We want to build a small tethered underwater vehicle that mine-clearance crews can practise with again and again. It swims out from the ship, finds a dummy mine by sonar, shows it on TV and puts laser dots on it. There is never a charge or fuse in it, but it must carry 3.5 kg of inert weight instead. Plan on 30 a year.

It works down to 200 m in salt water, and crews also train in freshwater basins, so it has to trim to just afloat in both. It must hold its place in a 2 m/s current, sprint at 3 m/s and run for half an hour on a charge. It also has to turn, rise and sink while standing still. The operator must be able to look ahead, to either side, straight up and straight down without turning the vehicle, at 30 degrees a second. We also need to find it by flashing light at the surface and by sound below.

Two people have to handle it on deck, so keep it under 50 kg. The stowage is 1.7 m long, 320 mm wide and 360 mm high. The crane lifts it level on two points; allow for twice its weight. The ship's reel has a 3.5 mm aramid tether with one optical fibre, and a snag can pull 300 N. Crews must be able to swap a finished tether on deck without taking the vehicle apart. If the link drops, all drives must stop within a second, and the deck crew need a way to lock them off from outside.

**Design reasoning**

**What 200 m and 50 kg allow**

At 200 m the sea presses with 20 bar. On a 260 mm hull that is π × 130² × 2 MPa = 106 kN on each end. The 50 kg limit also caps the volume, because a vehicle that just floats displaces its own weight. Every extra litre of dry space costs a kilogram of ballast.

So there is only one large dry space: a hull 722 mm long for the battery, the electronics and the inert weight. Nose, stern and all five thrusters are flooded. A dry nose would be simpler for the instruments. But the room ahead of the front bulkhead is about 12.5 litres (a half ball of 122 mm radius, 66 mm of 226 mm bore and 125 mm of 248 mm bore). Even with 3 litres of mechanism in it, that means some 9.5 kg more ballast and a vehicle of about 55 kg. The flooded nose wins, and the acrylic dome carries no pressure.

**Steering at rest**

One large propeller with rudders steers only while it moves. Four stern propellers at 57 mm to each side of the axis and 57 mm above and below steer by unequal thrust. At an estimated 42 N each when hovering, two ahead and two astern give 4 × 42 × 0.057 = 9.6 N m. Diagonal pairs share a hand, so their torques cancel. A fifth propeller in a vertical tunnel at station 708 lifts and sinks the vehicle, 21 mm behind the estimated centre of buoyancy. Low ballast holds roll.

All five thrusters share one design: a potted, flooded brushless motor on ceramic bearings, with no shaft seal to leak. At 0.48 N m and 3,000 rpm a stern motor gives 150 W. The 80 mm pitch advances 4 m/s at that speed, which leaves slip at 3 m/s.

**A hull with a hole through it**

The hull is 6061 tube with a 6 mm wall. Hoop stress is 2 × 130 / 6 = 43 MPa, and I estimate buckling at 54 bar. Where the tunnel passes, the wall grows to 10 mm. The tunnel liner is 120 mm outside and 104 mm inside, and its welds go through the whole wall. I estimate 78 MPa at worst in them, against 105 MPa yield as welded.

Welding moves metal, so the seal bores are finished only afterwards. Each bulkhead is a turned 6061 plate, 16 mm thick. Over its 100 mm recess radius the stress is 1.24 × 2 × (100/16)² = 97 MPa, and about twice that at a port's edge, 194 MPa, against 276 MPa yield. The sea drives its 3 mm flange onto the hull's end. Two O-rings of 3.5 mm cord seal in a 244 mm bore.

**Looking everywhere**

Several fixed cameras could cover the view, but the sonar and lasers would have to be multiplied too. I put one set in a head with pan and tilt. The yoke hangs from an arm above and is open below, and the instruments lie under the tilt axis, so they can look straight down.

A pan motor meshing directly with the 54-tooth wheel would stand 36 mm from the pan axis, inside the head's 84 mm radius. A 96-tooth idler moves it back to 132 mm. The tilt motor rides in the back of the head.

Both drives reduce 3:1 after a 1.2 N m gearmotor, so 3.6 N m less losses; I count on 3 N m. If the whole 1.2 kg head hung at its own rim it would need 1.2 × 9.81 × 0.084 = 1.0 N m. Pins stop both axes about 3.5 degrees beyond 90. The gear motors sit in small dry cans behind lip seals.

A slip ring would add a wet rotating contact. Instead one 5.5 mm cable hangs in a bow of 198 mm, which bends on 21 mm or more over the whole pan. That is under four times its thickness, so its bending life must be tested, and a suppler cable or a wider bow found if it falls short.

**The stern and the tether**

The stern motors stand on a 4 mm 5052 plate, held off the rear bulkhead by four 60 mm pillars. The same plate takes the tether. The finished termination, 13.5 mm across, goes plug first through 14 mm bores in tether tube and plate. A forked keeper slides onto its neck through a hand hole in the belly, and one screw locks it. The fairing stays on.

At 300 N the plate sees 300 × 172 / 4 = 12,900 N mm on a section 68 mm wide. That is 71 MPa, or about 142 MPa at the bore's edge, against about 190 MPa yield.

**Making thirty a year**

Thirty a year does not pay for large moulds. Tail, guard, head shells and propellers are sintered in PA12, which gives the lobed tail in one piece; walls stay near 3 mm and edges must not run out to nothing. Dome, collar, hull and bulkheads are turned, gimbal plates milled, trays and motor plate laser-cut. Only the small rubber boot needs a mould.

Aluminium that meets the sea is anodised. Anodising and ceramic bearings both insulate, so the hull, each bulkhead, the yoke and the head's gear side have their own zinc anodes on bare metal. The head's other side plate, the motor plate, the motor bridge, the trim brackets, the head motors' cans and all five thrusters' motors still rely on their anodising; each must get an anode or a bare-metal bond to one before release.

**Power and stopping**

The battery is 24 V, 25 Ah: 35 cells of 5 Ah, 21 mm across and 70 mm long, seven in series and five abreast. At 70 g each they make up 2.45 kg of its 3.2 kg, and they stand in four staggered rows in a case 84 mm wide, 220 mm long and 80 mm high. They must be rated for 20 A each, which gives 100 A. The thrusters take 703 W at their shafts; at 80% efficiency and with 55 W for the rest, the draw is 935 W or 39 A. A contactor feeds all seven drives, and a watchdog releases it when the console's beat stops. A removable magnetic key on the tail closes a reed switch in the bulkhead; without it the main switch stays open.

Bought parts include motors, instruments, controllers, battery, sockets, bearings and the transponder, which sits under a teardrop fairing. The beacon stands on the collar.

**Assembly and service**

Liner, spider and bosses are welded in first, then the hull is finished, anodised and painted. Each tray is loaded, screwed to its bulkhead and slid in on a nylon sledge, the front one first; vacuum then draws the rear one home. The gimbal goes on its arm, and the nose slides over it. Motors and plate follow, then tail, propellers, guard and tether.

Thrusters, head, lights and altimeter plug in from the wet side, so changing one leaves the hull shut. The transponder is wired from inside. Four jacking screws push a bulkhead out.

**Check against the brief**

The model below doesn't yet have the clear view, the last anodes or bonds, or motors for the full sprint; the first two hold up its release, as does the buyer's answer on the third.

- Mass under 50 kg: met by the mass sum, 45.3 kg, or about 46.6 kg with the sea-water trim discs.
- Stowage: met without the tether, 1,529 of 1,700 mm long, 280 of 320 mm wide and 323 of 360 mm high over guard and beacon.
- 200 m: to be tested. The tunnel welds have the smallest margin, 1.35 on yield.
- Hold 2 m/s: to be tested. I estimate 129 N of thrust against 80 N of drag. The tether's share isn't shown in that and must be worked out for the length in the current, here and for the sprint.
- Sprint at 3 m/s: missed by estimate. Drag grows to 80 × (3/2)² = 180 N, which takes 540 W of useful power from 600 W at the shafts. I expect 2.6 to 2.9 m/s at peak torque. Is that enough for the buyer? At an estimated 60% propeller efficiency, 3 m/s takes 540 / 0.6 = 900 W at the shafts, so stronger motors, and faster ones: at 3,000 rpm and 3 m/s a propeller takes only 150 W. A short sprint then draws 900 / 0.8 + 55 = 1,180 W or 49 A, which the 100 A battery can give.
- Half an hour: to be tested. It needs 468 Wh. A 20 Ah pack would hold 480 Wh when new, but with a fifth lost only 384 Wh, 84 Wh too little. The 25 Ah pack still holds 0.8 × 600 = 480 Wh with a fifth lost. The 12 Wh to spare then rest on the assumed 80% efficiency, so the draw must be measured.
- Turn, rise and sink at rest: to be tested in a tank.
- View: angles met, 90 degrees each way. The speed isn't shown: 30 degrees a second takes 30 × 3 / 6 = 15 rpm from each gearmotor, or 3,000 rpm before its 200:1 gear, which its data sheet must confirm. A clear view is missed far to the side, where lamps and the collar's upper tongue shade part of it. The dome screws stand 40 and 52 degrees above and below the middle of each side block, over 40 degrees off the camera's axis when it looks to the side, up or down; at 15 degrees one would cross the side view 7 mm from that axis. Looking straight up, the arm's nose covers 3 mm of the sonar window's edge; looking straight down, the collar cuts the camera's view off about 15 degrees aft of vertical. The dome also weakens and bends the sonar's beams, so a bearing is taken with the vehicle turned toward the target. The lamps must move out of the side view with their leads and the tongue and the collar's lower front edge be cut back, all clear of the swinging yoke and of the views up and down. The sonar's range and bearings through the dome must be measured in a tank and the bearings corrected at the console; if the range falls short, the dome must be made thinner.
- Inert weight: met, three steel bars of 1.17 kg make 3.51 kg against 3.5 kg.
- Trim in both waters: to be tested. Discs of 89 g hang at both ends, up to 13 on each bolt.
- Lifting: met. The front eye takes the larger share, 2 × 46.6 × 9.81 × 398 / 723 = 503 N, and is rated for 140 kg. That holds for upright slings; slanting ones also bend the long shanks, which must be worked out before they are used.
- Tether: 300 N straight aft is met by calculation, and the termination is rated for 1,500 N. A sideways pull on tether tube and guard is to be tested. The swap on deck is met.
- Stop within a second and lock-off: provided, to be tested.
- Finding it: beacon and transponder fitted; range to be tested.

design.py (build123d, millimetres) builds the pieces and their assembly, and ends with product, the parts list, where each made piece names the folder of its shop programs. Its other words: bodies: what moves as one, the first standing still; joins: how the copies of a body hold; joints: a tree, each at 0 in the pose drawn; couples: gears, screws, belts and cables; cables: drawn only; order: each copy with the way it comes from, and how far; show: about six seconds of the product at work; yearly: how many are made in a year; spec: the ratings, loads, sizes and flows of such a product; drives: what moves each axis; tools: tool points with their payload; balances: it walks, flies, swims or balances. Part 1 of 4:

FILE: design.py
"""Mine-identification underwater vehicle, practice version. y is the station aft of the dome's tip, x points to port."""
import functools
import math

from build123d import *


# ---------------------------------------------------------------- stations and main sizes
AXIS_Z = 140
HULL_R = 130
HEAD_Y, DOME_RIM_Y, COLLAR_Y, BEACON_Y = 130, 134, 188, 288
HULL_Y, TUNNEL_Y, TEARDROP_Y, SEAM_Y, GUARD_Y = 348, 708, 816, 1070, 1390
HULL_LEN = SEAM_Y - HULL_Y
FAR = 400
CLEARANCE = {3: 3.4, 4: 4.5, 5: 5.5, 6: 6.6, 8: 9}
PITCH = {3: 0.5, 4: 0.7, 5: 0.8, 6: 1, 8: 1.25}
CSK_HEAD = {3: 6.72, 4: 8.96, 5: 11.2}  # ISO 10642
CSK_SINK, LEAD_IN = 0.3, 0.4
INSERT_LEN = {3: 6, 5: 10, 10: 13}
SINTER_GAP = 0.3

# ---------------------------------------------------------------- nose
DOME_INNER_R, NOSE_BORE_R = 122, 113
NOSE_SCREW_R, NOSE_SCREW_ANGLES = 119.5, (-52, -40, 40, 52)  # clear of the camera's view to the side, up and down
BLOCK_R, BLOCK_HALF_ANGLE, BLOCK_BLEND = 125, 62, 9
BLOCK_LEN = COLLAR_Y - DOME_RIM_Y
LAMP_X, LAMP_D, LAMP_LEN, LAMP_Y, LAMP_BOSS_R = 103.5, 18, 60, 108, 11.5
COLLAR_R, COLLAR_FLANGE = 133, 8
COLLAR_LEN = HULL_Y - COLLAR_Y
TONGUE_LEN, TONGUE_ROOT, TONGUE_TIP, LIP_ROOT, LIP_TIP = 114, 91, 85, 51, 45  # half widths of the aft tongue and of the forward one
TONGUE_BLEND = 6.5
EYE_SEAT_Z, BEACON_SEAT_Z, BEACON_SCREW_R, BEACON_RING_H, BEACON_H = 132.5, 131, 16, 5, 44
BEACON_SPIGOT, BEACON_HOLE_D = 5, 14  # the hole passes the beacon's plug
EYE_SPACER_D, FRONT_EYE_FLAT, REAR_EYE_FLAT = 20, 129.5, 123  # each eye is tightened onto metal
ALTIMETER = (62, 294)  # x and station

# ---------------------------------------------------------------- pressure hull
SEAL_BORE_R, HULL_INNER_R, SEAL_BORE_LEN = 122, 124, 58  # the 6 mm wall buckles at 54 bar; it works at 20
BAND_R, BAND_YS, BORE_SLOPE = 120, (608, 842), 4  # a 10 mm band round the tunnel: at 20 bar its welds bear 62 MPa through the wall and 78 at most; they yield at 105
BEVEL_ANGLE, ROOT_FACE = 60, 1.5  # a single bevel after ISO 9692-3: the liner backs the root run, and the weld goes through the whole wall
PILOT_R, PILOT_LEN, SEAL_RAMP = 123, 20, 3.5  # wider than the free O-rings, so that they pass the screw holes untouched
FLANGE_T, SPIGOT_R, SPIGOT_LEN, OUTER_SPIGOT_R, OUTER_FACE, INNER_FACE = 3, 121.95, 54, 123.8, -27, -11  # the spigot is in its bore before a ring reaches the screw holes
GROOVES, GROOVE_W, GROOVE_R, ORING_CORD = (25.5, 33.5), 4.8, 119.2, 3.5  # O-ring 230 x 3.5, stretched 3.7% and squeezed 19%
RECESS_R, MOUTH_R = 100, 113
HULL_SCREW_U, SHELL_SCREW_U, FRONT_EYE_U = 12, -15, 14
HULL_SCREW_ANGLES = [55 + 50 * k for k in range(6)]  # clear of the collar's tongue
SHELL_SCREW_ANGLES = [22.5 + 45 * k for k in range(8)]
JACK_R, JACK_ANGLES = 126.8, (45, 135, 225, 315)  # M4 x 50 screws in the flange jack a bulkhead out; 0.2 bar of vacuum at the vent plug draws it in
INDEX_U, INDEX_PIN_D, INDEX_PIN_LEN, INDEX_PIN_IN = 15, 5, 12, 6  # a pin in the belly clocks each bulkhead before its rings grip
LINER_R, TUNNEL_R, TUNNEL_MOUTH_R, FLARE_ZS, SPIDER_Z, SPIDER_T = 60, 52, 53.5, (110, 116), -112, 10
MOUTH_BREAK, SHOULDER_BREAK = 0.4, 0.3  # hands reach into both mouths of the tunnel, and past the spider's shoulder
TRANSDUCER_Y, TRANSDUCER_Z, FAIRING_BOSS_YS, FAIRING_BOSS_D, FAIRING_BOSS_H, FAIRING_SEAT_Z = 862, 134, (892, 918), 12, 14, 129.5
PORT_BOSS_D, PORT_BOSS_LEN, WELD_GAP = 24, 14, 0.2
LINER_PORT_Z, SOCKET_SEAT_Y, SOCKET_SEAT_BLEND, LINER_FLAT_D = -44, 52.4, 10, 21  # the tunnel motor's socket: its height, its seat on the wet side, and its nut's on the dry side
LOW_SOCKET_W, LOW_SOCKET_H, LOW_PLUG_LEN, TUNNEL_LEAD_ANGLE = 18, 14, 26, -30  # the lead goes a third of the way round the motor, which is slack enough to unplug it from the belly
RING_ANODE_T, DISC_ANODE_T = 8, 12  # anodising insulates, so the welded hull and each bulkhead have an anode of their own, on a bare pad and in bare threads
TEARDROP_AXIS_Z, TEARDROP_R, TEARDROP_LEN = 127, 45, 162
FRONT_PORTS = {"pan encoder": (-46, 76), "head": (-66, 52), "starboard lamp": (-38, 52), "beacon": (46, 76), "port lamp": (66, 52), "pan motor": (38, 52), "altimeter": (50, 26)}
DEPTH_PORT, FRONT_ANODE_AT, COMPASS_Z, ALTIMETER_LUG_Z = (-44, -10), (-62, -45), 82, -45
CORNERS = ((1, 1), (-1, 1), (-1, -1), (1, -1))
MOTOR_PORTS = [(15 * sx, 57 * sz) for sx, sz in CORNERS]
FIBRE_PORT, CHARGE_PORT, VENT_PORT, RELIEF_PORT, KEY_PORT, ANODE_AT = (34, -84), (0, -88), (-34, -84), (0, -31), (33, 85), (-62, 0)
PILLARS, PILLAR_LEN, PILLAR_STUD = [(86 * sx, 42 * sz) for sx, sz in CORNERS], 60, 8
CONTROLLERS = [(49 * sx, 43 * sz, 90) for sx, sz in CORNERS] + [(0, 28, 0)]  # x, z and turn
CONTROLLER_HOLES = 21

# ---------------------------------------------------------------- trays
TRAY_T, TRAY_HALF, TRAY_FLOOR_Z, TRAY_WALL_Z, TRAY_TIP_Z, TRAY_SHOULDER, TAB_X = 2.5, 70, -55, 36, -15, 120, 91
TRAY_SCREWS = [(83.5 * sx, 24 * sz) for sx, sz in CORNERS]
FRONT_TRAY_LEN, FRONT_NOTCH, REAR_TRAY_LEN, REAR_NOTCH = 290, 10, 255, 48
SLEDGE_R, SLEDGE_LEN, SLEDGE_WEB, SLEDGE_TIE_Y, SLEDGE_TIE_Z = BAND_R - SINTER_GAP, 185, 10, -160, -108  # lengths from the tray's far end
RUNNER_X, RUNNER_W, RUNNER_SCREW_YS = 56, 12, (-145, -50)
BALLAST_W, BALLAST_L, BALLAST_H, BALLAST_SCREW_X = 85, 35, 50, 30
# 3.5 kg of inert ballast stand in for the payload. The 45.5 litres float by 2 N in fresh water, with the centre of gravity 8 mm under that of buoyancy at station 687.
BALLAST_YS = (116, 152, 188)
BATTERY_W, BATTERY_H, BATTERY_LEN, BATTERY_MID, PAD_T, PAD_SQUEEZED = 84, 80, 220, 165, 3, 2.4
STRAP_T, STRAP_LEN, STRAP_FOOT_X, STRAP_HALF, STRAP_TAB_W, STRAP_TAB_H = 1.5, 170, 64, 42.5, 44, 20
STRAP_TOP_Z = TRAY_FLOOR_Z + TRAY_T + BATTERY_H + PAD_SQUEEZED + STRAP_T
BOARD_T, STANDOFF_LEN = 1.6, 12
CONTROL_BOARD, POWER_BOARD, POWER_BOARD_MID, BOARD_HOLE_INSET = (76, 156), (120, 130), 120, 5
COMPUTER, COMPUTER_MID = (100, 54, 24), 222
SIDE_UNIT, SIDE_UNIT_AT = (60, 36, 18), (85, -2)  # video encoder and fibre converter; along the tray and up
CONTROL_PLUGS = {"pan encoder": (-31, -59), "starboard lamp": (-31, -44), "head": (-31, -18), "depth": (-31, 10), "video": (-31, 30), "computer": (-31, 54),
                 "beacon": (31, -60), "pan motor": (31, -46), "port lamp": (31, -32), "altimeter": (31, -16), "leak": (31, 4), "supply": (31, 54), "compass": (0, -72)}
POWER_PLUGS = {"battery": (34, -56), "charger": (54, -5), "nose": (6, -58), "computer": (-22, -58), "fibre": (-54, -42), "key": (-54, -26), "leak": (-54, -10)}
THRUSTER_PLUGS, BATTERY_POLES = [(19.5 * k, 54) for k in (2, -2, -1, 1, 0)], 11  # XT90

# ---------------------------------------------------------------- trim
# Discs of 89 g hang on a bolt at each end, over a window in the belly. A bolt takes 13; sea water asks for 8 more in front and 7 more aft.
TRIM_D, TRIM_T, TRIM_COUNTS, TRIM_BOLT_LEN, TRIM_WINDOW_D = 60, 4, (3, 2), 65, 66
BRACKET_W, BRACKET_LEN, BRACKET_H, BRACKET_T, TRIM_Y, BRACKET_ZS = 40, 60, 30, 5, 50, (-58, -40)
BRACKET_SCREWS = [(14, 19), (-14, 19)]  # the tether's keeper passes between their tips

# The head hangs from one arm in a yoke that is open below. All its instruments lie under the tilt axis, so they look up ahead of the yoke and down through the open belly.
HEAD_R, HEAD_DRUM_R, HEAD_WALL, HEAD_HALF, HEAD_ROOM_HALF = 84, 58, 3, 63.5, 49.5
PIN_D, PIN_R, PIVOT_GAP, RACE_R = 10, 4.99, 14.5, 6.75  # RACE_R: what bears on a bearing's inner ring
YOKE_TOP, YOKE_FOOT, YOKE_T, YOKE_W, YOKE_BEND = 70, -19, 10, 22, 28
YOKE_X = HEAD_HALF + PIVOT_GAP + YOKE_T
BEARING_OD, BOND_GAP = 22, 0.03  # bearings 6900 and 608 are of ceramic, so they are bonded in, not pressed
PLATE_T, SEAT_D, SEAT_DEPTH, PLATE_R = 8, BEARING_OD + BOND_GAP, 6, 18
ARM_Z, UPPER_ARM_T, ENCODER_ROOM = 78, 22, 26
ARM_LEN, ARM_TOP = HULL_Y + OUTER_FACE - HEAD_Y, ARM_Z + PLATE_T + UPPER_ARM_T
JOURNAL_D, JOURNAL_LEN, SPINDLE_PLAY = 8, 7, 0.3  # an end cap clamps a bearing 608 on the pan spindle's journal; the lower bearing floats
POST_W, POST_T, POST_H = 50, 22, 90
POST_Z = ARM_Z - POST_H / 2
POST_SCREWS = [(17 * sx, 21 * sz) for sx, sz in CORNERS]
ARM_SCREWS, NOSE_ARM_SCREWS, ARM_DOWELS = [(ARM_LEN - POST_T / 2, y) for y in (-11, 11)], [(36, y) for y in (-11, 11)], (36, 166)
DOWEL_D, DOWEL_LEN, DOWEL_IN, POST_DOWEL_Z = 4, 16, 9.5, 26
MODULE, PINION_TEETH, WHEEL_TEETH, IDLER_TEETH, GEAR_W, BACKLASH = 1, 18, 54, 96, 6, 0.1
TILT_CENTRES = MODULE * (PINION_TEETH + WHEEL_TEETH) / 2
IDLER_CENTRES = MODULE * (WHEEL_TEETH + IDLER_TEETH) / 2
PAN_CENTRES = IDLER_CENTRES + MODULE * (IDLER_TEETH + PINION_TEETH) / 2  # the yoke passes the pan motor's can at 27 mm
WHEEL_SCREW_R, STOP_R, STOP_ANGLE, STOP_PIN_D, STOP_SLOT_DEPTH = 12, 21, 93, 4, 3
ENCODER_SCREW_R, ENCODER_H, ENCODER_HUB_R, ENCODER_HUB_LEN, ENCODER_SET_Z = 14.5, 7, 10, 13.5, 10.5
CAN_R, CAN_LEN, CAN_PILOT_D, CAN_SCREW_R, CAN_WALL, CAN_LEDGE_Z = 15, 92, 14, 12, 10, -82
BRIDGE_HALF, BRIDGE_LEN, BRIDGE_CHANNEL, BRIDGE_SCREW_Y = 33, 22, 44, 27.5
CRADLE_SCREWS, CRADLE_FRONT, CRADLE_ANODE_X = [(x, s * y) for x, y in ((-19, 9), (17, 12)) for s in (1, -1)], -28, -37
CAMERA, SONAR, INSTRUMENT_FRONT = (34, 27, -38, 15), (48, -16, -32, -8), -55  # diameter, x, height and back
LASER_X, LASER_Z, LASER_D, LASER_FRONT, LASER_BACK, LASER_SCREW_YS = 47.5, -20, 12, -50, 0, (-30, -10)
SPLICE, SPLICE_AT, SPLICE_EARS, SPLICE_SOCKET_DEPTH = (60, 32, 16), (0, -32, 24), 36, 8.5  # its sockets face the cover
SPLICE_PORTS = {"starboard laser": (-22.5, 16), "sonar": (-7.5, 16), "camera": (7.5, 16), "port laser": (22.5, 16), "encoder": (0, 32), "motor": (22.5, 32)}  # x and height
SPLICE_CABLE, PLUG_D, PLUG_LEN, PLUG_NOSE_D, PLUG_NOSE_LEN = (-22.5, 32), 8, 20, 5, 8
COVER_SCREW = (43, 24)
SADDLE_XS, SADDLE_EYE, YOKE_ANODE_X, BUTTON_ANODE_H, TIE_ZS = (-41, -21), (10, 7.5), 52, 6, (5, -10)  # the eye: from its screw, and above its foot
HEAD_CABLE_LOW_Z = -32  # under the ties, where it turns toward its socket

# ---------------------------------------------------------------- thrusters
THRUSTER_X = 57
MOTOR_R, NOSE_R, MOTOR_LEN, CAP_LEN, CAP_FLANGE, STATOR_D = 22, 11, 190, 18, 3, 38
STATOR_Z, INNER_BEARING_Z, LEAD_Z, CAP_SCREW_Z, MOUNT_SCREW_R = (19, 70), 73, 24, 9, 15
SHAFT_STEP_CHAMFER, DRIVE_PIN_LEN, PROP_WASHER_D, PROP_WASHER_T = 0.3, 14, 18, 1.6
HUB_SLEEVE_D, HUB_HEX, HUB_HEX_LEN, HUB_SLOT = 11, 14, 7, (3.4, 5)  # the slot: wide and deep
LEAD_SLOT_W, DRAIN_D, CAP_PILOT_D, CAP_PILOT_LEN, END_PLAY = 8, 4, 12, 2, 0.4
SHAFT_D, SHAFT_Z, THREAD_Z, ROTOR_PIN_Z, DRIVE_PIN_Z = 8, (10, 227), 214, 69.5, 195
BUSH_D, BUSH_SEAT_D, BUSH_BORE, BUSH_LEN = 12.08, 12, 8.12, 15  # sold oversize for a seat of 12 H7, in which it has this bore; the propeller's hub keeps it in
MOUNT_ANGLES, CAP_SCREW_ANGLES = (60, 180, 300), (0, 120, 240)  # the lead leaves at 180 degrees
STERN_LEAD_TURN = 120  # a stern motor's lead goes a third of the way round it, which is slack enough to unplug it
PROP_Z, HUB_LEN, PROP_PITCH, BLADE_EDGE = 192, 24, 80, 0.6
BLADE = [(8, 20, 4.4), (18, 30, 3.6), (28, 38, 3), (38, 37, 2.4), (45, 27, 2), (49.5, 11, 1.6)]  # radius, chord, thickness

# ---------------------------------------------------------------- tail; lengths from its front face
TAIL_Y = SEAM_Y + FLANGE_T
TAIL_LEN, CONE_LEN, TAIL_SEAT = GUARD_Y - TAIL_Y, 289, 25
CONE = [(130, TAIL_SEAT), (127, 60), (120.5, 90), (111, 120), (96, 155), (77, 190), (52, 230), (30, 265), (20, CONE_LEN)]
CONE_ROOM = [(124.2, TAIL_SEAT), (123.5, 60), (117.4, 90), (107.8, 120), (92.7, 155), (73.5, 190), (48.5, 230), (28.3, 262)]
LOBE = [(2, 127, 26), (11, 133, 32.5), (24, 138.5, 38), (45, 143, 42), (70, 144, 43), (95, 144, 42), (120, 144, 38.5), (148, 144, 33), (175, 144, 27),
        (205, 144, 19.5), (235, 144, 11.8), (260, 144, 7.4), (280, 144, 5.5), (299, 144, 5), (TAIL_LEN, 144, 5)]  # place, reach, half width
LOBE_WALL, LOBE_BLEND, FIN_EDGE, BAY_R, GUARD_SCREW_R = 3, 12, 264, 53, 139
NOSE_WINDOW = (10.5, 34)  # half width, and length from the fin's edge: the flank ends round a motor's nose in a land of over 1 mm
MOTOR_PLATE_T, MOTOR_PLATE_R = 4, 106
PLATE_NOTCH = (64, -36)  # width and top: room for the charger's plug, the lower motors' plugs and the keeper's foot
PLATE_MOUTH = (88, -68)  # the notch's wider mouth, through which the fibre's plug draws back
HAND_HOLE, HAND_HOLE_U = (90, 68), 64  # drains the tail, and reaches the charging socket and the vent plug
KEY_U, KEY_SEAT_Z, VENT_HOLES = 35, 128, [(-33, 40), (-33, 67)]
KEY_WASHER_T, KEY_WASHER_SQUEEZED = 1, 0.8
REED_H = KEY_U + FLANGE_T + OUTER_FACE  # the switch ends under the key, so that the magnet's pole faces one end of the reed
GUARD_R, GUARD_T, GRILLE_PITCH, GRILLE_BAR, GRILLE_T = 140, 10, 20, 3, 5
GUARD_SLOT = (4.4, 3.6)  # long and wide (ISO 273 coarse): under the screws' heads, radial slots take the 0.8 by which two sinterings differ across the fins
TUBE_R, TUBE_SPIGOT_R, TUBE_BORE_R, TUBE_LEN, BOOT_LEN = 14, 12, 7, 131, 36  # the bore passes the tether's termination and plug
TUBE_SCREW_U, TUBE_SCREW_SEAT_R = -10, 19.5
TERMINATION_D, TERMINATION_LEN, TERMINATION_HEAD, NECK_D = 13.5, 44, 6, 9
KEEPER_T, KEEPER_W, KEEPER_TOP, KEEPER_FOOT, KEEPER_SCREW_Y, KEEPER_PLAY = 3, 20, 9, 23, 15, 0.4
SLEEVE_D, TAPE_T, TAPE_CORNER_R = 10, 0.3, 3


# ================================================================ helpers
def polar(r, angle):
    return r * math.cos(math.radians(angle)), r * math.sin(math.radians(angle))


def radial(angle):
    """The way outward from the hull's axis, at an angle from the top toward port."""
    z, x = polar(1, angle)
    return Vector(x, 0, z)


def frame(origin, z_dir, x_dir=None):
    return Location(Plane(origin, x_dir=x_dir, z_dir=z_dir))


def across(y):
    """The plane square to the hull's axis at y; it faces forward."""
    return Plane.XZ.offset(-y)


def outline(points):
    """A closed face through (a, b) points; (a, b, r) is reached by an arc of radius r, clockwise if r is positive."""
    edges = []
    for start, end in zip(points, [*points[1:], points[0][:2]]):
        a, b = Vector(*start[:2]), Vector(*end[:2])
        if a == b:
            continue
        if len(end) == 2:
            edges.append(Edge.make_line(a, b))
        else:
            rise = abs(end[2]) - math.sqrt(end[2] ** 2 - (b - a).length ** 2 / 4)
            left = Vector(0, 0, 1).cross(b - a).normalized()
            edges.append(Edge.make_three_point_arc(a, (a + b) / 2 + left * math.copysign(rise, end[2]), b))
    return Face(Wire(edges))


def turned(points, axis=Axis.Z):
    """A body of revolution from its half section (radius, place along the axis)."""
    with BuildPart() as body:
        with BuildSketch(Plane.XZ if axis == Axis.Z else Plane.XY):
            add(outline(points))
        revolve(axis=axis)
    return body.part


def rod(d, start, end):
    way = Vector(end) - Vector(start)
    return Solid.make_cylinder(d / 2, way.length, Plane(start, z_dir=way))


def sleeve(inside, d, z0, z1):
    return turned([(inside / 2, z0), (d / 2, z0), (d / 2, z1), (inside / 2, z1)])


def bore(r, z0, z1, lead_in=LEAD_IN):
    """The side of a through bore, with a lead-in at each end, from z1 down to z0."""
    return [(r + lead_in, z1), (r, z1 - lead_in), (r, z0 + lead_in), (r + lead_in, z0)]


def hole(at, along, d, depth, **more):
    return dict(at=tuple(at), along=tuple(along), d=d, depth=depth, **more)


def tapped(at, along, size, depth, pitch=None):
    pitch = pitch or PITCH[size]
    return hole(at, along, round((size - pitch) * 20) / 20, depth + round(2 * pitch + 0.5, 1), tap=size, tap_depth=depth, pitch=pitch)


def countersunk(at, along, size, depth):
    return hole(at, along, CLEARANCE[size], depth, countersink=round(CSK_HEAD[size] + 2 * CSK_SINK, 2))


def insert_hole(at, along, size, deeper=2):
    return hole(at, along, size + 1, INSERT_LEN[size] + deeper)


def drill(holes):
    """Takes the holes out of the piece that is being built; a depth is that of the full diameter."""
    tools = []
    for h in holes:
        r, depth = h.get("ream", h["d"]) / 2, h["depth"]
        wall = [(r, depth), (0, depth + 0.6 * r)]
        if "tap" in h:
            wall = [(h["tap"] / 2, 0), (h["tap"] / 2, h["tap_depth"]), (r, h["tap_depth"]), *wall]
        elif "countersink" in h:
            wall = [(h["countersink"] / 2, 0), (r, h["countersink"] / 2 - r), *wall]
        elif "counterbore" in h:
            wide, deep = h["counterbore"]
            wall = [(wide / 2, 0), (wide / 2, deep), (r, deep), *wall]
        else:
            wall = [(r, 0), *wall]
        section = Plane.XZ * outline([(0, -0.2), (wall[0][0], -0.2), *wall[1:]] if wall[0][0] == wall[1][0] else [(0, -0.2), (wall[0][0], -0.2), *wall])
        tools.append(frame(h["at"], h["along"]) * Solid.revolve(section, 360, Axis.Z))
    if tools:
        add(tools, mode=Mode.SUBTRACT)


def seats(place, holes, proud=0):
    """Where the screws or inserts of these holes sit, with z pointing out of the hole."""
    sunk = lambda h: CSK_SINK if "countersink" in h else h.get("counterbore", (0, 0))[1]
    return [place * frame(Vector(h["at"]) + Vector(h["along"]) * (sunk(h) - proud), -Vector(h["along"])) for h in holes]


def teeth(count):
    """The outline of an involute spur gear, 20 degrees, with a tooth on +X."""
    pitch_r = MODULE * count / 2
    base_r, tip_r, root_r = pitch_r * math.cos(math.radians(20)), pitch_r + MODULE, pitch_r - 1.25 * MODULE
    involute = lambda r: math.tan(a := math.acos(min(base_r / r, 1))) - a
    half = lambda r: math.degrees((math.pi * MODULE - BACKLASH) / (4 * pitch_r) + involute(pitch_r) - involute(r))
    edges, step = [], 360 / count
    for k in range(count):
        at = lambda r, side: Vector(*polar(r, k * step + side * half(r)))
        edges += [Edge.make_three_point_arc(at(root_r, -1), at(pitch_r, -1), at(tip_r, -1)), Edge.make_line(at(tip_r, -1), at(tip_r, 1)),
                  Edge.make_three_point_arc(at(tip_r, 1), at(pitch_r, 1), at(root_r, 1)), Edge.make_line(at(root_r, 1), polar(root_r, (k + 1) * step - half(root_r)))]
    return Face(Wire(edges))


def cut_teeth(count, z0, z1):
    with BuildSketch(Plane.XY.offset(z0)) as gaps:
        Circle(MODULE * count / 2 + 3)
        add(teeth(count), mode=Mode.SUBTRACT)
    return Solid.extrude(gaps.sketch.face(), (0, 0, z1 - z0))


def corner_holes(size):
    return [(sx * (size[0] / 2 - BOARD_HOLE_INSET), sy * (size[1] / 2 - BOARD_HOLE_INSET)) for sx, sy in CORNERS]


UP, DOWN, AFT, AHEAD, PORT, STARBOARD = (0, 0, 1), (0, 0, -1), (0, 1, 0), (0, -1, 0), (1, 0, 0), (-1, 0, 0)
ON_FLOOR, HANGING = (Align.CENTER, Align.CENTER, Align.MIN), (Align.CENTER, Align.CENTER, Align.MAX)

# ================================================================ nose
NOSE_SCREWS = [polar(NOSE_SCREW_R, side + a) for side in (0, 180) for a in NOSE_SCREW_ANGLES]
DOME_RIM = DOME_RIM_Y - HEAD_Y
DOME_OUTSIDE = [(0, -HULL_R), (HULL_R, 0, -HULL_R), (HULL_R, DOME_RIM - 0.5), (HULL_R - 0.5, DOME_RIM)]
DOME_INSIDE = [(NOSE_BORE_R + 0.5, DOME_RIM), (NOSE_BORE_R, DOME_RIM - 0.5), (NOSE_BORE_R, -math.sqrt(DOME_INNER_R ** 2 - NOSE_BORE_R ** 2)), (0, -DOME_INNER_R, DOME_INNER_R)]
DOME_HOLES = [tapped((x, DOME_RIM, z), AHEAD, 4, 10) for x, z in NOSE_SCREWS]


def make_dome():
    """The flooded cover of the head; the origin is its centre."""
    with BuildPart() as dome:
        add(turned(DOME_OUTSIDE + DOME_INSIDE, Axis.Y))
        drill(DOME_HOLES)
    return dome.part


BLOCK_HOLES = [hole((*polar(NOSE_SCREW_R, a), 0), DOWN, 4.8, BLOCK_LEN) for a in NOSE_SCREW_ANGLES] + [hole((LAMP_X, 0, 0), DOWN, LAMP_D + 0.2, BLOCK_LEN)]


def side_block_outline():
    with BuildSketch() as plan:
        add(outline([polar(NOSE_BORE_R, -BLOCK_HALF_ANGLE), polar(BLOCK_R, -BLOCK_HALF_ANGLE), (*polar(BLOCK_R, BLOCK_HALF_ANGLE), -BLOCK_R),
                     polar(NOSE_BORE_R, BLOCK_HALF_ANGLE), (*polar(NOSE_BORE_R, -BLOCK_HALF_ANGLE), NOSE_BORE_R)]))
        with Locations((LAMP_X, 0)):
            Circle(LAMP_BOSS_R)
        fillet([v for v in plan.vertices() if LAMP_X < v.X and 1 < abs(v.Y) < LAMP_BOSS_R], BLOCK_BLEND)
    return plan.sketch


def make_side_block():
    """A clear spacer between collar and dome, with the lamp's socket."""
    with BuildPart() as block:
        extrude(side_block_outline(), BLOCK_LEN, dir=DOWN)
        drill(BLOCK_HOLES)
    return block.part


def shell_screws(radius, y):
    return [countersunk(radial(a) * radius + Vector(0, y, 0), -radial(a), 4, radius - OUTER_SPIGOT_R + 1) for a in SHELL_SCREW_ANGLES]


COLLAR_SCREWS = shell_screws(COLLAR_R, SHELL_SCREW_U)
COLLAR_TIP, SHELL_SEAT_R, TONGUE_INNER_R = 0.4 - COLLAR_LEN - BLOCK_LEN, OUTER_SPIGOT_R + 0.3, HULL_R + 0.3
COLLAR_OUTSIDE = [(HULL_R - 0.3, COLLAR_TIP), (COLLAR_R, COLLAR_TIP + 12), (COLLAR_R, TONGUE_LEN + 1)]
COLLAR_BORE = [(TONGUE_INNER_R, TONGUE_LEN + 1), (TONGUE_INNER_R, -FLANGE_T), (SHELL_SEAT_R + 1, -FLANGE_T), (SHELL_SEAT_R, -FLANGE_T - 1),
               (SHELL_SEAT_R, COLLAR_FLANGE - COLLAR_LEN), (NOSE_BORE_R, COLLAR_FLANGE - COLLAR_LEN)]
COLLAR_MOUTH = [(NOSE_BORE_R, -COLLAR_LEN), (DOME_INNER_R, -COLLAR_LEN), (DOME_INNER_R, COLLAR_TIP)]
COLLAR_POCKETS = [(BEACON_Y - HULL_Y, 42, BEACON_SEAT_Z), (FRONT_EYE_U, EYE_SPACER_D + 1, HULL_R - 1)]  # place, diameter, floor
COLLAR_WINDOWS = [(ALTIMETER[0], ALTIMETER[1] - HULL_Y, 36), (0, OUTER_FACE - TRIM_Y, TRIM_WINDOW_D)]  # for the altimeter and the trim discs
COLLAR_VENTS = [hole((0, y, COLLAR_R), DOWN, 4, 11) for y in (COLLAR_FLANGE + 8 - COLLAR_LEN, OUTER_FACE - 5)]  # they let the air out
COLLAR_HOLES = (COLLAR_SCREWS + COLLAR_VENTS + [hole((0, BEACON_Y - HULL_Y, BEACON_SEAT_Z), DOWN, BEACON_HOLE_D, 9)]
                + [tapped((x, BEACON_Y - HULL_Y + y, BEACON_SEAT_Z), DOWN, 3, 9.5) for x, y in (polar(BEACON_SCREW_R, 30 + 60 * k) for k in range(6))]
                + [hole((x, -COLLAR_LEN, z), AFT, CLEARANCE[4], COLLAR_FLANGE) for x, z in NOSE_SCREWS])


def collar_outline():
    """The collar from above, with both tongues."""
    wide, tip = COLLAR_R + 7, COLLAR_TIP + 0.1
    forward = [(-wide, -COLLAR_LEN), (-LIP_ROOT, -COLLAR_LEN), (-LIP_TIP, tip), (LIP_TIP, tip), (LIP_ROOT, -COLLAR_LEN), (wide, -COLLAR_LEN)]
    aft = [(TONGUE_ROOT, 0), (TONGUE_TIP, TONGUE_LEN - 7), (-TONGUE_TIP, TONGUE_LEN - 7, -520), (-TONGUE_ROOT, 0)]
    with BuildSketch() as plan:
        add(outline([*forward, (wide, 0), *aft, (-wide, 0)]))
        fillet([v for v in plan.vertices() if not -COLLAR_LEN - 1 < v.Y < 1], 12)
        fillet([v for v in plan.vertices() if -COLLAR_LEN - 1 < v.Y < 1 and abs(v.X) < COLLAR_R], TONGUE_BLEND)
    return plan.sketch


def make_collar():
    """The flooded fairing round the gimbal; the origin is on the axis at the hull's front face."""
    with BuildPart() as collar:
        extrude(collar_outline(), FAR, dir=UP)
        Box(FAR, COLLAR_LEN, FAR, align=(Align.CENTER, Align.MAX, Align.MAX))  # no tongue below, where the head looks down
        add(turned(COLLAR_OUTSIDE + COLLAR_BORE + COLLAR_MOUTH, Axis.Y), mode=Mode.INTERSECT)
        add([rod(across, (0, y, z), (0, y, FAR)) for y, across, z in COLLAR_POCKETS], mode=Mode.SUBTRACT)
        add([rod(across, (x, y, 0), (x, y, -FAR)) for x, y, across in COLLAR_WINDOWS], mode=Mode.SUBTRACT)
        drill(COLLAR_HOLES)
    return collar.part


BEACON_RING = [(13.1, 0), (20, 0), (20, BEACON_RING_H - 1), (19, BEACON_RING_H), (9, BEACON_RING_H), (9, 1), (13.1, 1)]
BEACON_RING_HOLES = [hole((*polar(BEACON_SCREW_R, 30 + 60 * k), BEACON_RING_H), DOWN, CLEARANCE[3], BEACON_RING_H + 1) for k in range(6)]


def make_beacon_ring():
    with BuildPart() as ring:
        add(turned(BEACON_RING))
        drill(BEACON_RING_HOLES)
    return ring.part


CROWN_Z = YOKE_TOP - YOKE_T / 2
YOKE_BORES = [hole(at, way, 9.8, YOKE_T + 2, ream=PIN_D, countersink=PIN_D + 0.8) for at, way in (((0, 0, YOKE_TOP), DOWN), ((YOKE_X, 0, 0), STARBOARD), ((-YOKE_X, 0, 0), PORT))]
YOKE_SET_SCREWS = [tapped((s * (YOKE_X - YOKE_T / 2), YOKE_W / 2, 0), AHEAD, 4, 8) for s in (1, -1)]
*SADDLE_HOLES, YOKE_ANODE_HOLE = [tapped((x, YOKE_W / 2, CROWN_Z), AHEAD, 3, 8) for x in (*SADDLE_XS, YOKE_ANODE_X)]
PAN_WHEEL_SCREWS = [countersunk((s * WHEEL_SCREW_R, 0, YOKE_TOP - YOKE_T), UP, 4, YOKE_T + 2) for s in (1, -1)]
TILT_WHEEL_SCREWS = [countersunk((YOKE_X, 0, s * WHEEL_SCREW_R), STARBOARD, 3, YOKE_T + 2) for s in (1, -1)]


def pan_yoke_outline():
    with BuildSketch() as plan:
        RectangleRounded(2 * YOKE_X, 2 * YOKE_TOP, YOKE_BEND)
        RectangleRounded(2 * (YOKE_X - YOKE_T), 2 * (YOKE_TOP - YOKE_T), YOKE_BEND - YOKE_T, mode=Mode.SUBTRACT)
        with Locations((0, YOKE_FOOT)):
            Rectangle(FAR, FAR, align=(Align.CENTER, Align.MAX), mode=Mode.SUBTRACT)
    return plan.sketch


def make_pan_yoke():
    """The origin is where the two axes cross."""
    with BuildPart() as yoke:
        extrude(Plane.XZ * pan_yoke_outline(), YOKE_W / 2, both=True)
        drill(YOKE_BORES + YOKE_SET_SCREWS + SADDLE_HOLES + [YOKE_ANODE_HOLE] + PAN_WHEEL_SCREWS + TILT_WHEEL_SCREWS)
    return yoke.part


PIN_LEN, PIN_HEAD, PIN_NECK_R = YOKE_T + PIVOT_GAP + SEAT_DEPTH, 1.5, 4.7
PIN_NECK = (-YOKE_T / 2 - 2, -YOKE_T / 2 + 2)  # the set screw's burr stays below the fit
PIN_OUTSIDE = [(PIN_R - 0.5, -PIN_LEN), (PIN_R, 1 - PIN_LEN), (PIN_R, 0), (RACE_R, 0), (RACE_R, PIN_HEAD)]
PIN_PULLER = tapped((0, 0, PIN_HEAD), DOWN, 4, 7)


def make_pivot_pin():
    """A tilt pivot. It slides in up to its head, and comes out on an M4 screw."""
    with BuildPart() as pin:
        add(turned([(0, -PIN_LEN), *PIN_OUTSIDE, (0, PIN_HEAD)]))
        add(sleeve(2 * PIN_NECK_R, 2 * RACE_R, *PIN_NECK), mode=Mode.SUBTRACT)
        drill([PIN_PULLER])
    return pin.part


def through(x, y, d, **more):
    return hole((x, y, 0), DOWN, d, PLATE_T + 1, **more)


def tapped_through(x, y, size):
    return tapped((x, y, 0), DOWN, size, PLATE_T + 2)


def sunk(x, y, size):
    return through(x, y, CLEARANCE[size], counterbore=(6, 3.3))


ENCODER_HOLES = [tapped_through(0, s * ENCODER_SCREW_R, 3) for s in (1, -1)]
STOP_HOLE = through(STOP_R, 0, STOP_PIN_D)
UPPER_ARM_SCREWS = [hole((x, y, 0), DOWN, CLEARANCE[5], UPPER_ARM_T + 1, counterbore=(9.5, 5)) for x, y in ARM_SCREWS + NOSE_ARM_SCREWS]
UPPER_ARM_HOLES = UPPER_ARM_SCREWS + ENCODER_HOLES + [hole((x, 0, 0), DOWN, DOWEL_D - 0.2, UPPER_ARM_T + 1, ream=DOWEL_D + BOND_GAP) for x in ARM_DOWELS]
LOWER_ARM_HOLES = ([through(x, y, CLEARANCE[5]) for x, y in ARM_SCREWS] + [tapped_through(x, y, 5) for x, y in NOSE_ARM_SCREWS]
                   + [through(x, 0, DOWEL_D - 0.2, ream=DOWEL_D + BOND_GAP) for x in (*ARM_DOWELS, ARM_LEN - POST_T / 2)]
                   + [STOP_HOLE, through(IDLER_CENTRES, 0, 9.8, ream=PIN_D), through(PAN_CENTRES, 0, 15)] + [tapped_through(PAN_CENTRES, s * BRIDGE_SCREW_Y, 4) for s in (1, -1)])
CRADLE_ANODE_HOLE = tapped_through(CRADLE_ANODE_X, 0, 3)
CRADLE_PLATE_SCREWS = [sunk(x, y, 3) for x, y in CRADLE_SCREWS]
CRADLE_CAN_SCREWS = [sunk(TILT_CENTRES, s * CAN_SCREW_R, 3) for s in (1, -1)]
CRADLE_HOLES = CRADLE_PLATE_SCREWS + CRADLE_CAN_SCREWS + ENCODER_HOLES + [STOP_HOLE, CRADLE_ANODE_HOLE, through(TILT_CENTRES, 0, CAN_PILOT_D - 0.25, ream=CAN_PILOT_D)]
SEAT_SHOULDER_D = 19


def bearing_seat(depth=SEAT_DEPTH):
    return turned([(0, 1), (SEAT_D / 2 + LEAD_IN, 1), (SEAT_D / 2 + LEAD_IN, 0), (SEAT_D / 2, -LEAD_IN), (SEAT_D / 2, -depth), (SEAT_SHOULDER_D / 2, -depth), (SEAT_SHOULDER_D / 2, -PLATE_T - 1), (0, -PLATE_T - 1)])


def lower_arm_outline():
    side = [(0, PLATE_R), (PAN_CENTRES - 40, PLATE_R), (PAN_CENTRES - 18, BRIDGE_HALF), (ARM_LEN, BRIDGE_HALF)]
    with BuildSketch() as plan:
        Polygon(*[(x, -y) for x, y in side], *side[::-1], align=None)
        fillet([v for v in plan.vertices() if 0 < v.X < ARM_LEN], 20)
        Circle(PLATE_R)
    return plan.sketch


def make_lower_arm():
    """Carries the pan gears and the lower pan bearing; the origin is the pivot on the face toward the head, and X points aft."""
    with BuildPart() as arm:
        extrude(lower_arm_outline(), PLATE_T, dir=DOWN)
        add(bearing_seat(), mode=Mode.SUBTRACT)
        drill(LOWER_ARM_HOLES)
    return arm.part


UPPER_ARM_WINDOW = (58, 148)


def upper_arm_outline():
    with BuildSketch() as plan:
        Rectangle(ARM_LEN, 2 * PLATE_R, align=(Align.MIN, Align.CENTER))
        Circle(PLATE_R)
        with Locations((sum(UPPER_ARM_WINDOW) / 2, 0)):
            SlotCenterToCenter(UPPER_ARM_WINDOW[1] - UPPER_ARM_WINDOW[0], 22, mode=Mode.SUBTRACT)
    return plan.sketch


def make_upper_arm():
    """Dowelled onto the lower arm; the head's weight hangs on its bearing, and the encoder lies under its nose. The origin is the pivot on its top face."""
    with BuildPart() as arm:
        extrude(upper_arm_outline(), UPPER_ARM_T, dir=DOWN)
        with Locations((0, 0, -PLATE_T)):
            Box(2 * ENCODER_ROOM, FAR, FAR, align=HANGING, mode=Mode.SUBTRACT)
        add(bearing_seat(JOURNAL_LEN), mode=Mode.SUBTRACT)
        drill(UPPER_ARM_HOLES)
    return arm.part


POST_HOLES = [hole((x, y, 0), DOWN, CLEARANCE[5], POST_T + 1) for x, y in POST_SCREWS]
POST_END_HOLES = [tapped((x, POST_H / 2, -POST_T / 2), AHEAD, 5, 12) for _, x in ARM_SCREWS]
POST_DOWELS = [hole(at, way, DOWEL_D - 0.2, DOWEL_IN + 1, ream=DOWEL_D + BOND_GAP, countersink=DOWEL_D + 0.8)
               for at, way in (((0, POST_H / 2, -POST_T / 2), AHEAD), *(((0, s * POST_DOWEL_Z, -POST_T), UP) for s in (1, -1)))]


def post_outline():
    with BuildSketch() as plan:
        RectangleRounded(POST_W, POST_H, 3)
    return plan.sketch


def make_fork_post():
    with BuildPart() as post:
        extrude(post_outline(), POST_T, dir=DOWN)
        drill(POST_HOLES + POST_END_HOLES + POST_DOWELS)
    return post.part


BRIDGE_HOLES = [hole((0, s * BRIDGE_SCREW_Y, 0), DOWN, CLEARANCE[4], 2 * PLATE_T + 1) for s in (1, -1)]
BRIDGE_CAN_SCREWS = [hole((0, s * CAN_SCREW_R, -PLATE_T), DOWN, CLEARANCE[3], PLATE_T + 1, counterbore=(6, 3.3)) for s in (1, -1)]
BRIDGE_PILOT = hole((0, 0, -PLATE_T), DOWN, CAN_PILOT_D - 0.25, PLATE_T + 1, ream=CAN_PILOT_D)


def bridge_outline():
    with BuildSketch() as plan:
        RectangleRounded(BRIDGE_LEN, 2 * BRIDGE_HALF, 3)
    return plan.sketch


def make_motor_bridge():
    """Carries the pan motor under its pinion; the feet stand on z = 0."""
    with BuildPart() as bridge:
        extrude(bridge_outline(), 2 * PLATE_T, dir=DOWN)
        Box(FAR, BRIDGE_CHANNEL, PLATE_T, align=HANGING, mode=Mode.SUBTRACT)
        drill(BRIDGE_HOLES + BRIDGE_CAN_SCREWS + [BRIDGE_PILOT])
    return bridge.part


def cradle_outline(more=0):
    with BuildSketch() as plan:
        SlotCenterPoint(((TILT_CENTRES + CRADLE_FRONT) / 2, 0), (TILT_CENTRES, 0), 2 * (PLATE_R + more))
    return plan.sketch


def make_cradle_plate():
    """Holds a tilt bearing and, on the gear side, the motor at the gears' centre distance."""
    with BuildPart() as plate:
        extrude(cradle_outline(), PLATE_T, dir=DOWN)
        add(bearing_seat(), mode=Mode.SUBTRACT)
        drill(CRADLE_HOLES)
    return plate.part


def gear_r(count):
    return MODULE * (count / 2 + 1)


WHEEL_RIM = [(RACE_R, 0), (RACE_R, 1), (gear_r(WHEEL_TEETH), 1), (gear_r(WHEEL_TEETH), 1 + GEAR_W)]
WHEEL_OUTSIDE = [*WHEEL_RIM, (16, 1 + GEAR_W), (16, PIVOT_GAP - 0.5), (15.5, PIVOT_GAP)]
WHEEL_BORE_R = PIN_D / 2 + 0.01
WHEEL_HOLES = [tapped((0, s * WHEEL_SCREW_R, PIVOT_GAP), DOWN, 3, 8) for s in (1, -1)]


def stop_slot():
    with BuildSketch() as slot:
        SlotArc(Edge.make_circle(STOP_R, start_angle=-STOP_ANGLE, end_angle=STOP_ANGLE), STOP_PIN_D + 0.4)
    return slot.sketch


def make_wheel():
    """The tilt wheel. The boss at z = 0 bears on the bearing's inner ring, and the hub on the yoke."""
    with BuildPart() as wheel:
        add(turned(WHEEL_OUTSIDE + bore(WHEEL_BORE_R, 0, PIVOT_GAP)))
        add(cut_teeth(WHEEL_TEETH, 0, PIVOT_GAP), mode=Mode.SUBTRACT)
        with BuildSketch(Plane.XY.offset(1)):  # the stop pin runs in this slot
            add(stop_slot())
        extrude(amount=STOP_SLOT_DEPTH, mode=Mode.SUBTRACT)
        drill(WHEEL_HOLES)
    return wheel.part


PAN_HUB_Z, PAN_HUB_R, PAN_PILOT_LEN, PAN_WHEEL_FRONT = ARM_Z - YOKE_TOP, 22, 5, -13
JOURNAL_R, JOURNAL_Z, SPINDLE_LEN = JOURNAL_D / 2 - 0.01, ARM_Z + JOURNAL_LEN - ARM_TOP, ARM_TOP - ARM_Z - SPINDLE_PLAY
SPINDLE = [(JOURNAL_R - 0.5, -SPINDLE_LEN), (JOURNAL_R, 0.5 - SPINDLE_LEN), (JOURNAL_R, JOURNAL_Z), (PIN_R - 0.3, JOURNAL_Z), (PIN_R, JOURNAL_Z + 0.6), (PIN_R, SPINDLE_PLAY), (RACE_R, SPINDLE_PLAY)]
PAN_HUB = [(PAN_HUB_R, 1 + GEAR_W), (PAN_HUB_R, PAN_HUB_Z), (PIN_R, PAN_HUB_Z), (PIN_R, PAN_HUB_Z + PAN_PILOT_LEN - 0.5), (PIN_R - 0.5, PAN_HUB_Z + PAN_PILOT_LEN)]
PAN_WHEEL_HOLES = [tapped((0, s * WHEEL_SCREW_R, PAN_HUB_Z), DOWN, 4, PAN_HUB_Z + 1) for s in (1, -1)] + [tapped((0, 0, -SPINDLE_LEN), UP, 4, 9.5)]


def make_pan_wheel():
    """In one piece with the pan spindle. Its front never meshes, and is cut away from the instruments' view."""
    with BuildPart() as wheel:
        add(turned([(0, -SPINDLE_LEN), *SPINDLE, *WHEEL_RIM[1:], *PAN_HUB, (0, PAN_HUB[-1][1])]))
        add(cut_teeth(WHEEL_TEETH, 0, PAN_HUB_Z), mode=Mode.SUBTRACT)
        with Locations((PAN_WHEEL_FRONT, 0, 0)):
            Box(FAR, FAR, FAR, align=(Align.MAX, Align.CENTER, Align.CENTER), mode=Mode.SUBTRACT)
        with BuildSketch(Plane.XY.offset(1)):  # the stop pin runs in this slot
            add(stop_slot())
        extrude(amount=STOP_SLOT_DEPTH, mode=Mode.SUBTRACT)
        drill(PAN_WHEEL_HOLES)
    return wheel.part


END_CAP_R, END_CAP_T = 6.2, 3
END_CAP_SCREW = countersunk((0, 0, END_CAP_T), DOWN, 4, END_CAP_T + 1)


def make_end_cap():
    """Holds the pan spindle, or the idler's sleeve, in the arm."""
    with BuildPart() as cap:
        Cylinder(END_CAP_R, END_CAP_T, align=ON_FLOOR)
        drill([END_CAP_SCREW])
    return cap.part


PINION_OUTSIDE = [(gear_r(PINION_TEETH), 0), (gear_r(PINION_TEETH), GEAR_W), (6, GEAR_W), (6, 11.5), (5.5, 12)]

PINION_BORE_R, PINION_FLAT, MOTOR_FLAT = 3.02, 2.52, 2.5
PINION_SET_SCREW = tapped((6, 0, 9), STARBOARD, 3, 4.5)


def pinion_bore():
    with BuildSketch() as section:
        Circle(PINION_BORE_R)
        with Locations((PINION_FLAT, 0)):
            Rectangle(FAR, FAR, align=(Align.MIN, Align.CENTER), mode=Mode.SUBTRACT)
    return section.sketch


def make_pinion():
    """The flat in its bore carries the torque; the set screw keeps its place."""
    length = PINION_OUTSIDE[-1][1]
    with BuildPart() as pinion:
        add(turned(PINION_OUTSIDE + bore(MOTOR_FLAT, 0, length, PINION_BORE_R + LEAD_IN - MOTOR_FLAT)))
        extrude(pinion_bore(), length, dir=UP, mode=Mode.SUBTRACT)
        add(cut_teeth(PINION_TEETH, 0, GEAR_W), mode=Mode.SUBTRACT)
        drill([PINION_SET_SCREW])
    return pinion.part


IDLER_OUTSIDE = [(13, 0.2), (13, 1), (gear_r(IDLER_TEETH), 1), (gear_r(IDLER_TEETH), 1 + GEAR_W)]
IDLER_SEAT = [(SEAT_D / 2 + LEAD_IN, 1 + GEAR_W), (SEAT_D / 2, 1 + GEAR_W - LEAD_IN), (SEAT_D / 2, 1), (SEAT_SHOULDER_D / 2, 1), (SEAT_SHOULDER_D / 2, IDLER_OUTSIDE[0][1])]
SLEEVE_OUTSIDE = [(PIN_R - 0.5, 0.5 - PLATE_T), (PIN_R, 1 - PLATE_T), (PIN_R, 1 + GEAR_W), (RACE_R, 1 + GEAR_W), (RACE_R, 2.2 + GEAR_W)]
SLEEVE_THREAD = tapped((0, 0, SLEEVE_OUTSIDE[0][1]), UP, 4, 9)


def make_idler():
    """It hangs by its lip on a bearing 6900."""
    with BuildPart() as idler:
        add(turned(IDLER_OUTSIDE + IDLER_SEAT))
        add(cut_teeth(IDLER_TEETH, 0, 1 + GEAR_W), mode=Mode.SUBTRACT)
    return idler.part


def make_idler_sleeve():
    """The idler's axle; its head draws the bearing's inner ring and a shim against the arm."""
    with BuildPart() as axle:
        add(turned([(0, SLEEVE_OUTSIDE[0][1]), *SLEEVE_OUTSIDE, (0, SLEEVE_OUTSIDE[-1][1])]))
        drill([SLEEVE_THREAD])
    return axle.part


CAN_NOSE, CAN_BORE_R, CAN_THREAD_D, CAN_RELIEF = 6, 11.05, 26, 3
CAN_OUTSIDE = [(CAN_R - 0.5, -CAN_LEN), (CAN_R, 0.5 - CAN_LEN), (CAN_R, 0), (CAN_PILOT_D / 2 - 0.02, 0), (CAN_PILOT_D / 2 - 0.02, CAN_NOSE - 0.4), (CAN_PILOT_D / 2 - 0.42, CAN_NOSE)]
CAN_SEAT_R, LIP_SEAL_Z, CAN_BUSH_Z = 4.985, CAN_NOSE - 3, CAN_NOSE - 13  # the sea presses the seal 6 x 10 x 3 onto a bush 6 x 10 x 10, which takes the pinion's side force
CAN_SEAL_SEAT = [(CAN_SEAT_R + 0.3, CAN_NOSE), (CAN_SEAT_R, CAN_NOSE - 0.3), (CAN_SEAT_R, CAN_BUSH_Z), (3.25, CAN_BUSH_Z), (3.25, -CAN_WALL)]
CAN_MOTOR_BORE = [(CAN_BORE_R, -CAN_WALL), (CAN_BORE_R, CAN_LEDGE_Z + 1.2), (CAN_BORE_R + LEAD_IN, CAN_LEDGE_Z)]
CAN_MOUTH = [(13.2, CAN_LEDGE_Z), (13.2, CAN_LEDGE_Z - CAN_RELIEF), (CAN_THREAD_D / 2, CAN_LEDGE_Z - CAN_RELIEF), (CAN_THREAD_D / 2, -CAN_LEN)]
CAN_HOLES = [tapped((0, s * CAN_SCREW_R, 0), DOWN, 3, 6.3) for s in (1, -1)]


def make_motor_can():
    """The dry pressure housing of a head motor; it is screwed down by its face z = 0."""
    with BuildPart() as can:
        add(turned(CAN_OUTSIDE + CAN_SEAL_SEAT + CAN_MOTOR_BORE + CAN_MOUTH))
        drill(CAN_HOLES)
    return can.part


RING_NUT_LEN, RING_NUT_BORE_R = 8, 7
RING_NUT_OUTSIDE = [(12.3, 0), (CAN_THREAD_D / 2, 0.7), (CAN_THREAD_D / 2, RING_NUT_LEN - 0.7), (12.3, RING_NUT_LEN)]
RING_NUT_HOLES = [hole((s * 9.7, 0, RING_NUT_LEN), DOWN, 2.5, 3) for s in (1, -1)]  # for a pin spanner


def make_ring_nut():
    with BuildPart() as nut:
        add(turned([(RING_NUT_BORE_R, 0), *RING_NUT_OUTSIDE, (RING_NUT_BORE_R, RING_NUT_LEN)]))
        drill(RING_NUT_HOLES)
    return nut.part


CAN_PLUG_R, CAN_PLUG_IN, CAN_PLUG_FLANGE = CAN_BORE_R - 0.03, 7, 2
CAN_GROOVE, CAN_GROOVE_R, CAN_CORD = (-5.5, -3.4), 9.85, 1.5  # O-ring 19 x 1.5, squeezed 20%
CAN_PLUG_OUTSIDE = [(CAN_PLUG_R - 0.4, -CAN_PLUG_IN), (CAN_PLUG_R, 0.4 - CAN_PLUG_IN), (CAN_PLUG_R, 0), (12.3, 0), (12.3, CAN_PLUG_FLANGE)]
CAN_PLUG_PORT = tapped((0, 0, CAN_PLUG_FLANGE), DOWN, 6, CAN_PLUG_IN + CAN_PLUG_FLANGE + 2)


def make_can_plug():
    """Shuts a motor's can and takes its potted lead; the ring nut holds its flange, at z = 0, on the can's ledge."""
    with BuildPart() as plug:
        add(turned([(0, -CAN_PLUG_IN), *CAN_PLUG_OUTSIDE, (0, CAN_PLUG_FLANGE)]))
        add(sleeve(2 * CAN_GROOVE_R, 2 * CAN_R, *CAN_GROOVE), mode=Mode.SUBTRACT)
        drill([CAN_PLUG_PORT])
    return plug.part


def barrel(wall, half):
    """The head less a wall: a ball with two flanks, cut back to a drum where it passes under the yoke."""
    radius, drum_r = HEAD_R - wall, HEAD_DRUM_R - wall
    rim = math.sqrt(radius ** 2 - half ** 2)
    with BuildPart() as body:
        add(Rot(0, 90, 0) * turned([(0, -half), (rim, -half), (rim, half, -radius), (0, half)]))
        extrude(Plane.YZ * outline([(drum_r, -FAR), (drum_r, 0), (-drum_r, 0, -drum_r), (-drum_r, -FAR)]), FAR, both=True, mode=Mode.INTERSECT)
    return body.part


CRADLE_SEAT_X = HEAD_HALF - PLATE_T
CRADLE_INSERTS = [insert_hole((side * CRADLE_SEAT_X, y, z), (-side, 0, 0), 3) for side in (1, -1) for y, z in CRADLE_SCREWS]
COVER_SCREWS = [countersunk((sx * HEAD_HALF, COVER_SCREW[0], sz * COVER_SCREW[1]), (-sx, 0, 0), 3, 15) for sx, sz in CORNERS]
COVER_HALF = HEAD_ROOM_HALF - SINTER_GAP
COVER_INSERTS = [insert_hole((sx * COVER_HALF, COVER_SCREW[0], sz * COVER_SCREW[1]), (-sx, 0, 0), 3) for sx, sz in CORNERS]
INSTRUMENT_SCREWS = [hole((x + s * (d / 2 - 6), back + HEAD_WALL, z), AHEAD, CLEARANCE[3], HEAD_WALL) for d, x, z, back in (CAMERA, SONAR) for s in (1, -1)]
LASER_INSERTS = [insert_hole(Vector(s * LASER_X, y, LASER_Z) + radial(s * 135) * (LASER_D / 2 + 7), -radial(s * 135), 3) for s in (1, -1) for y in LASER_SCREW_YS]
SPLICE_INSERTS = [insert_hole((s * SPLICE_EARS, *SPLICE_AT[1:]), AHEAD, 3) for s in (1, -1)]
HEAD_EXIT, EXIT_EYE_D = (0, 18, 36.5), 17  # a keyhole in the starboard flank (from, to, height): its eye passes the head cable's plug and the encoder's, and the head cable lies in its slot


def make_head_carrier():
    """The dark head, with sockets for camera, sonar and lasers; the origin is where the two axes cross."""
    with BuildPart() as carrier:
        add(barrel(0, HEAD_HALF))
        add(barrel(HEAD_WALL, HEAD_ROOM_HALF), mode=Mode.SUBTRACT)
        with Locations((0, FAR / 2, 0)):  # the opening for the cover
            Box(2 * HEAD_ROOM_HALF, FAR, FAR, mode=Mode.SUBTRACT)
        sockets = [CAMERA, SONAR, *[(LASER_D, s * LASER_X, LASER_Z, LASER_BACK) for s in (1, -1)]]
        with BuildPart():
            for d, x, z, back in sockets:
                add(rod(d + 2 * (SINTER_GAP + HEAD_WALL), (x, -HEAD_R, z), (x, back + HEAD_WALL, z)))
            add(barrel(1, HEAD_HALF - 1), mode=Mode.INTERSECT)
        for d, x, z, back in sockets:  # each has a hole in its back that passes the lead's plug
            add([rod(d + 2 * SINTER_GAP, (x, -FAR, z), (x, back, z)), rod(PLUG_D + 1, (x, back, z), (x, back + 3 * HEAD_WALL, z))], mode=Mode.SUBTRACT)
        for s in (1, -1):
            with Locations((s * (HEAD_ROOM_HALF - 12), *SPLICE_AT[1:])):  # the splice box's lug
                Box(26, 11, 12, align=(Align.CENTER, Align.MAX, Align.CENTER))
            extrude(frame((s * HEAD_HALF, 0, 0), (s, 0, 0), AFT) * cradle_outline(SINTER_GAP), PLATE_T, dir=(-s, 0, 0), mode=Mode.SUBTRACT)
        add(rod(2 * CAN_R + 1, (30, TILT_CENTRES, 0), (HEAD_HALF, TILT_CENTRES, 0)), mode=Mode.SUBTRACT)  # the way of the motor's can
        with BuildSketch(Plane.YZ.offset(-HEAD_ROOM_HALF)):
            with Locations(((HEAD_EXIT[0] + HEAD_EXIT[1]) / 2, HEAD_EXIT[2])):
                SlotCenterToCenter(HEAD_EXIT[1] - HEAD_EXIT[0], 9)
            with Locations((HEAD_EXIT[0], HEAD_EXIT[2])):
                Circle(EXIT_EYE_D / 2)
        extrude(amount=-HEAD_HALF, mode=Mode.SUBTRACT)
        drill(CRADLE_INSERTS + COVER_SCREWS + INSTRUMENT_SCREWS + LASER_INSERTS + SPLICE_INSERTS)
        for h in LASER_INSERTS:  # a way in to each clamp screw
            add(rod(7, h["at"], Vector(h["at"]) - Vector(h["along"]) * 20), mode=Mode.SUBTRACT)
    return carrier.part


def make_head_cover():
    with BuildPart() as cover:
        add(barrel(0, COVER_HALF))
        add(barrel(HEAD_WALL, HEAD_HALF), mode=Mode.SUBTRACT)
        split(bisect_by=across(SINTER_GAP), keep=Keep.BOTTOM)
        with BuildPart():  # four lugs
            with Locations(*[(sx * (COVER_HALF - 5), COVER_SCREW[0] + 15, sz * COVER_SCREW[1]) for sx, sz in CORNERS]):
                Box(10, 40, 10)
            add(barrel(1, HEAD_HALF), mode=Mode.INTERSECT)
        drill(COVER_INSERTS)
    return cover.part


# ================================================================ pressure hull
HULL_BORE = [(PILOT_R + 0.5, 0), (PILOT_R, 1), (PILOT_R, PILOT_LEN), (SEAL_BORE_R, PILOT_LEN + SEAL_RAMP), (SEAL_BORE_R, SEAL_BORE_LEN)]  # 246 and 244 H7 at each end, bored after welding
BAY_ENDS = (BAND_YS[0] - HULL_Y, SEAM_Y - BAND_YS[1])
HULL_SCREWS = [countersunk(radial(a) * HULL_R + Vector(0, y, 0), -radial(a), 5, 10) for y in (HULL_SCREW_U, HULL_LEN - HULL_SCREW_U) for a in HULL_SCREW_ANGLES]
HULL_HOLES = HULL_SCREWS + [hole((0, FRONT_EYE_U, HULL_R), DOWN, CLEARANCE[8], 10)]


def bay(end):
    """The thin wall between a seal bore and the band, with a ramp at each end for the tray's sledge."""
    return [(HULL_INNER_R, SEAL_BORE_LEN + BORE_SLOPE * (HULL_INNER_R - SEAL_BORE_R)), (HULL_INNER_R, end - BORE_SLOPE * (HULL_INNER_R - BAND_R)), (BAND_R, end)]


def index_notch():
    """Its middle lies on the hull's end, and X runs along the hull."""
    with BuildSketch() as notch:
        SlotCenterToCenter(2 * INDEX_U + 1, INDEX_PIN_D + 0.2)
    return notch.sketch


ROOT_R, BEVEL_SLOPE = LINER_R + WELD_GAP / 2, 1 / math.tan(math.radians(BEVEL_ANGLE))
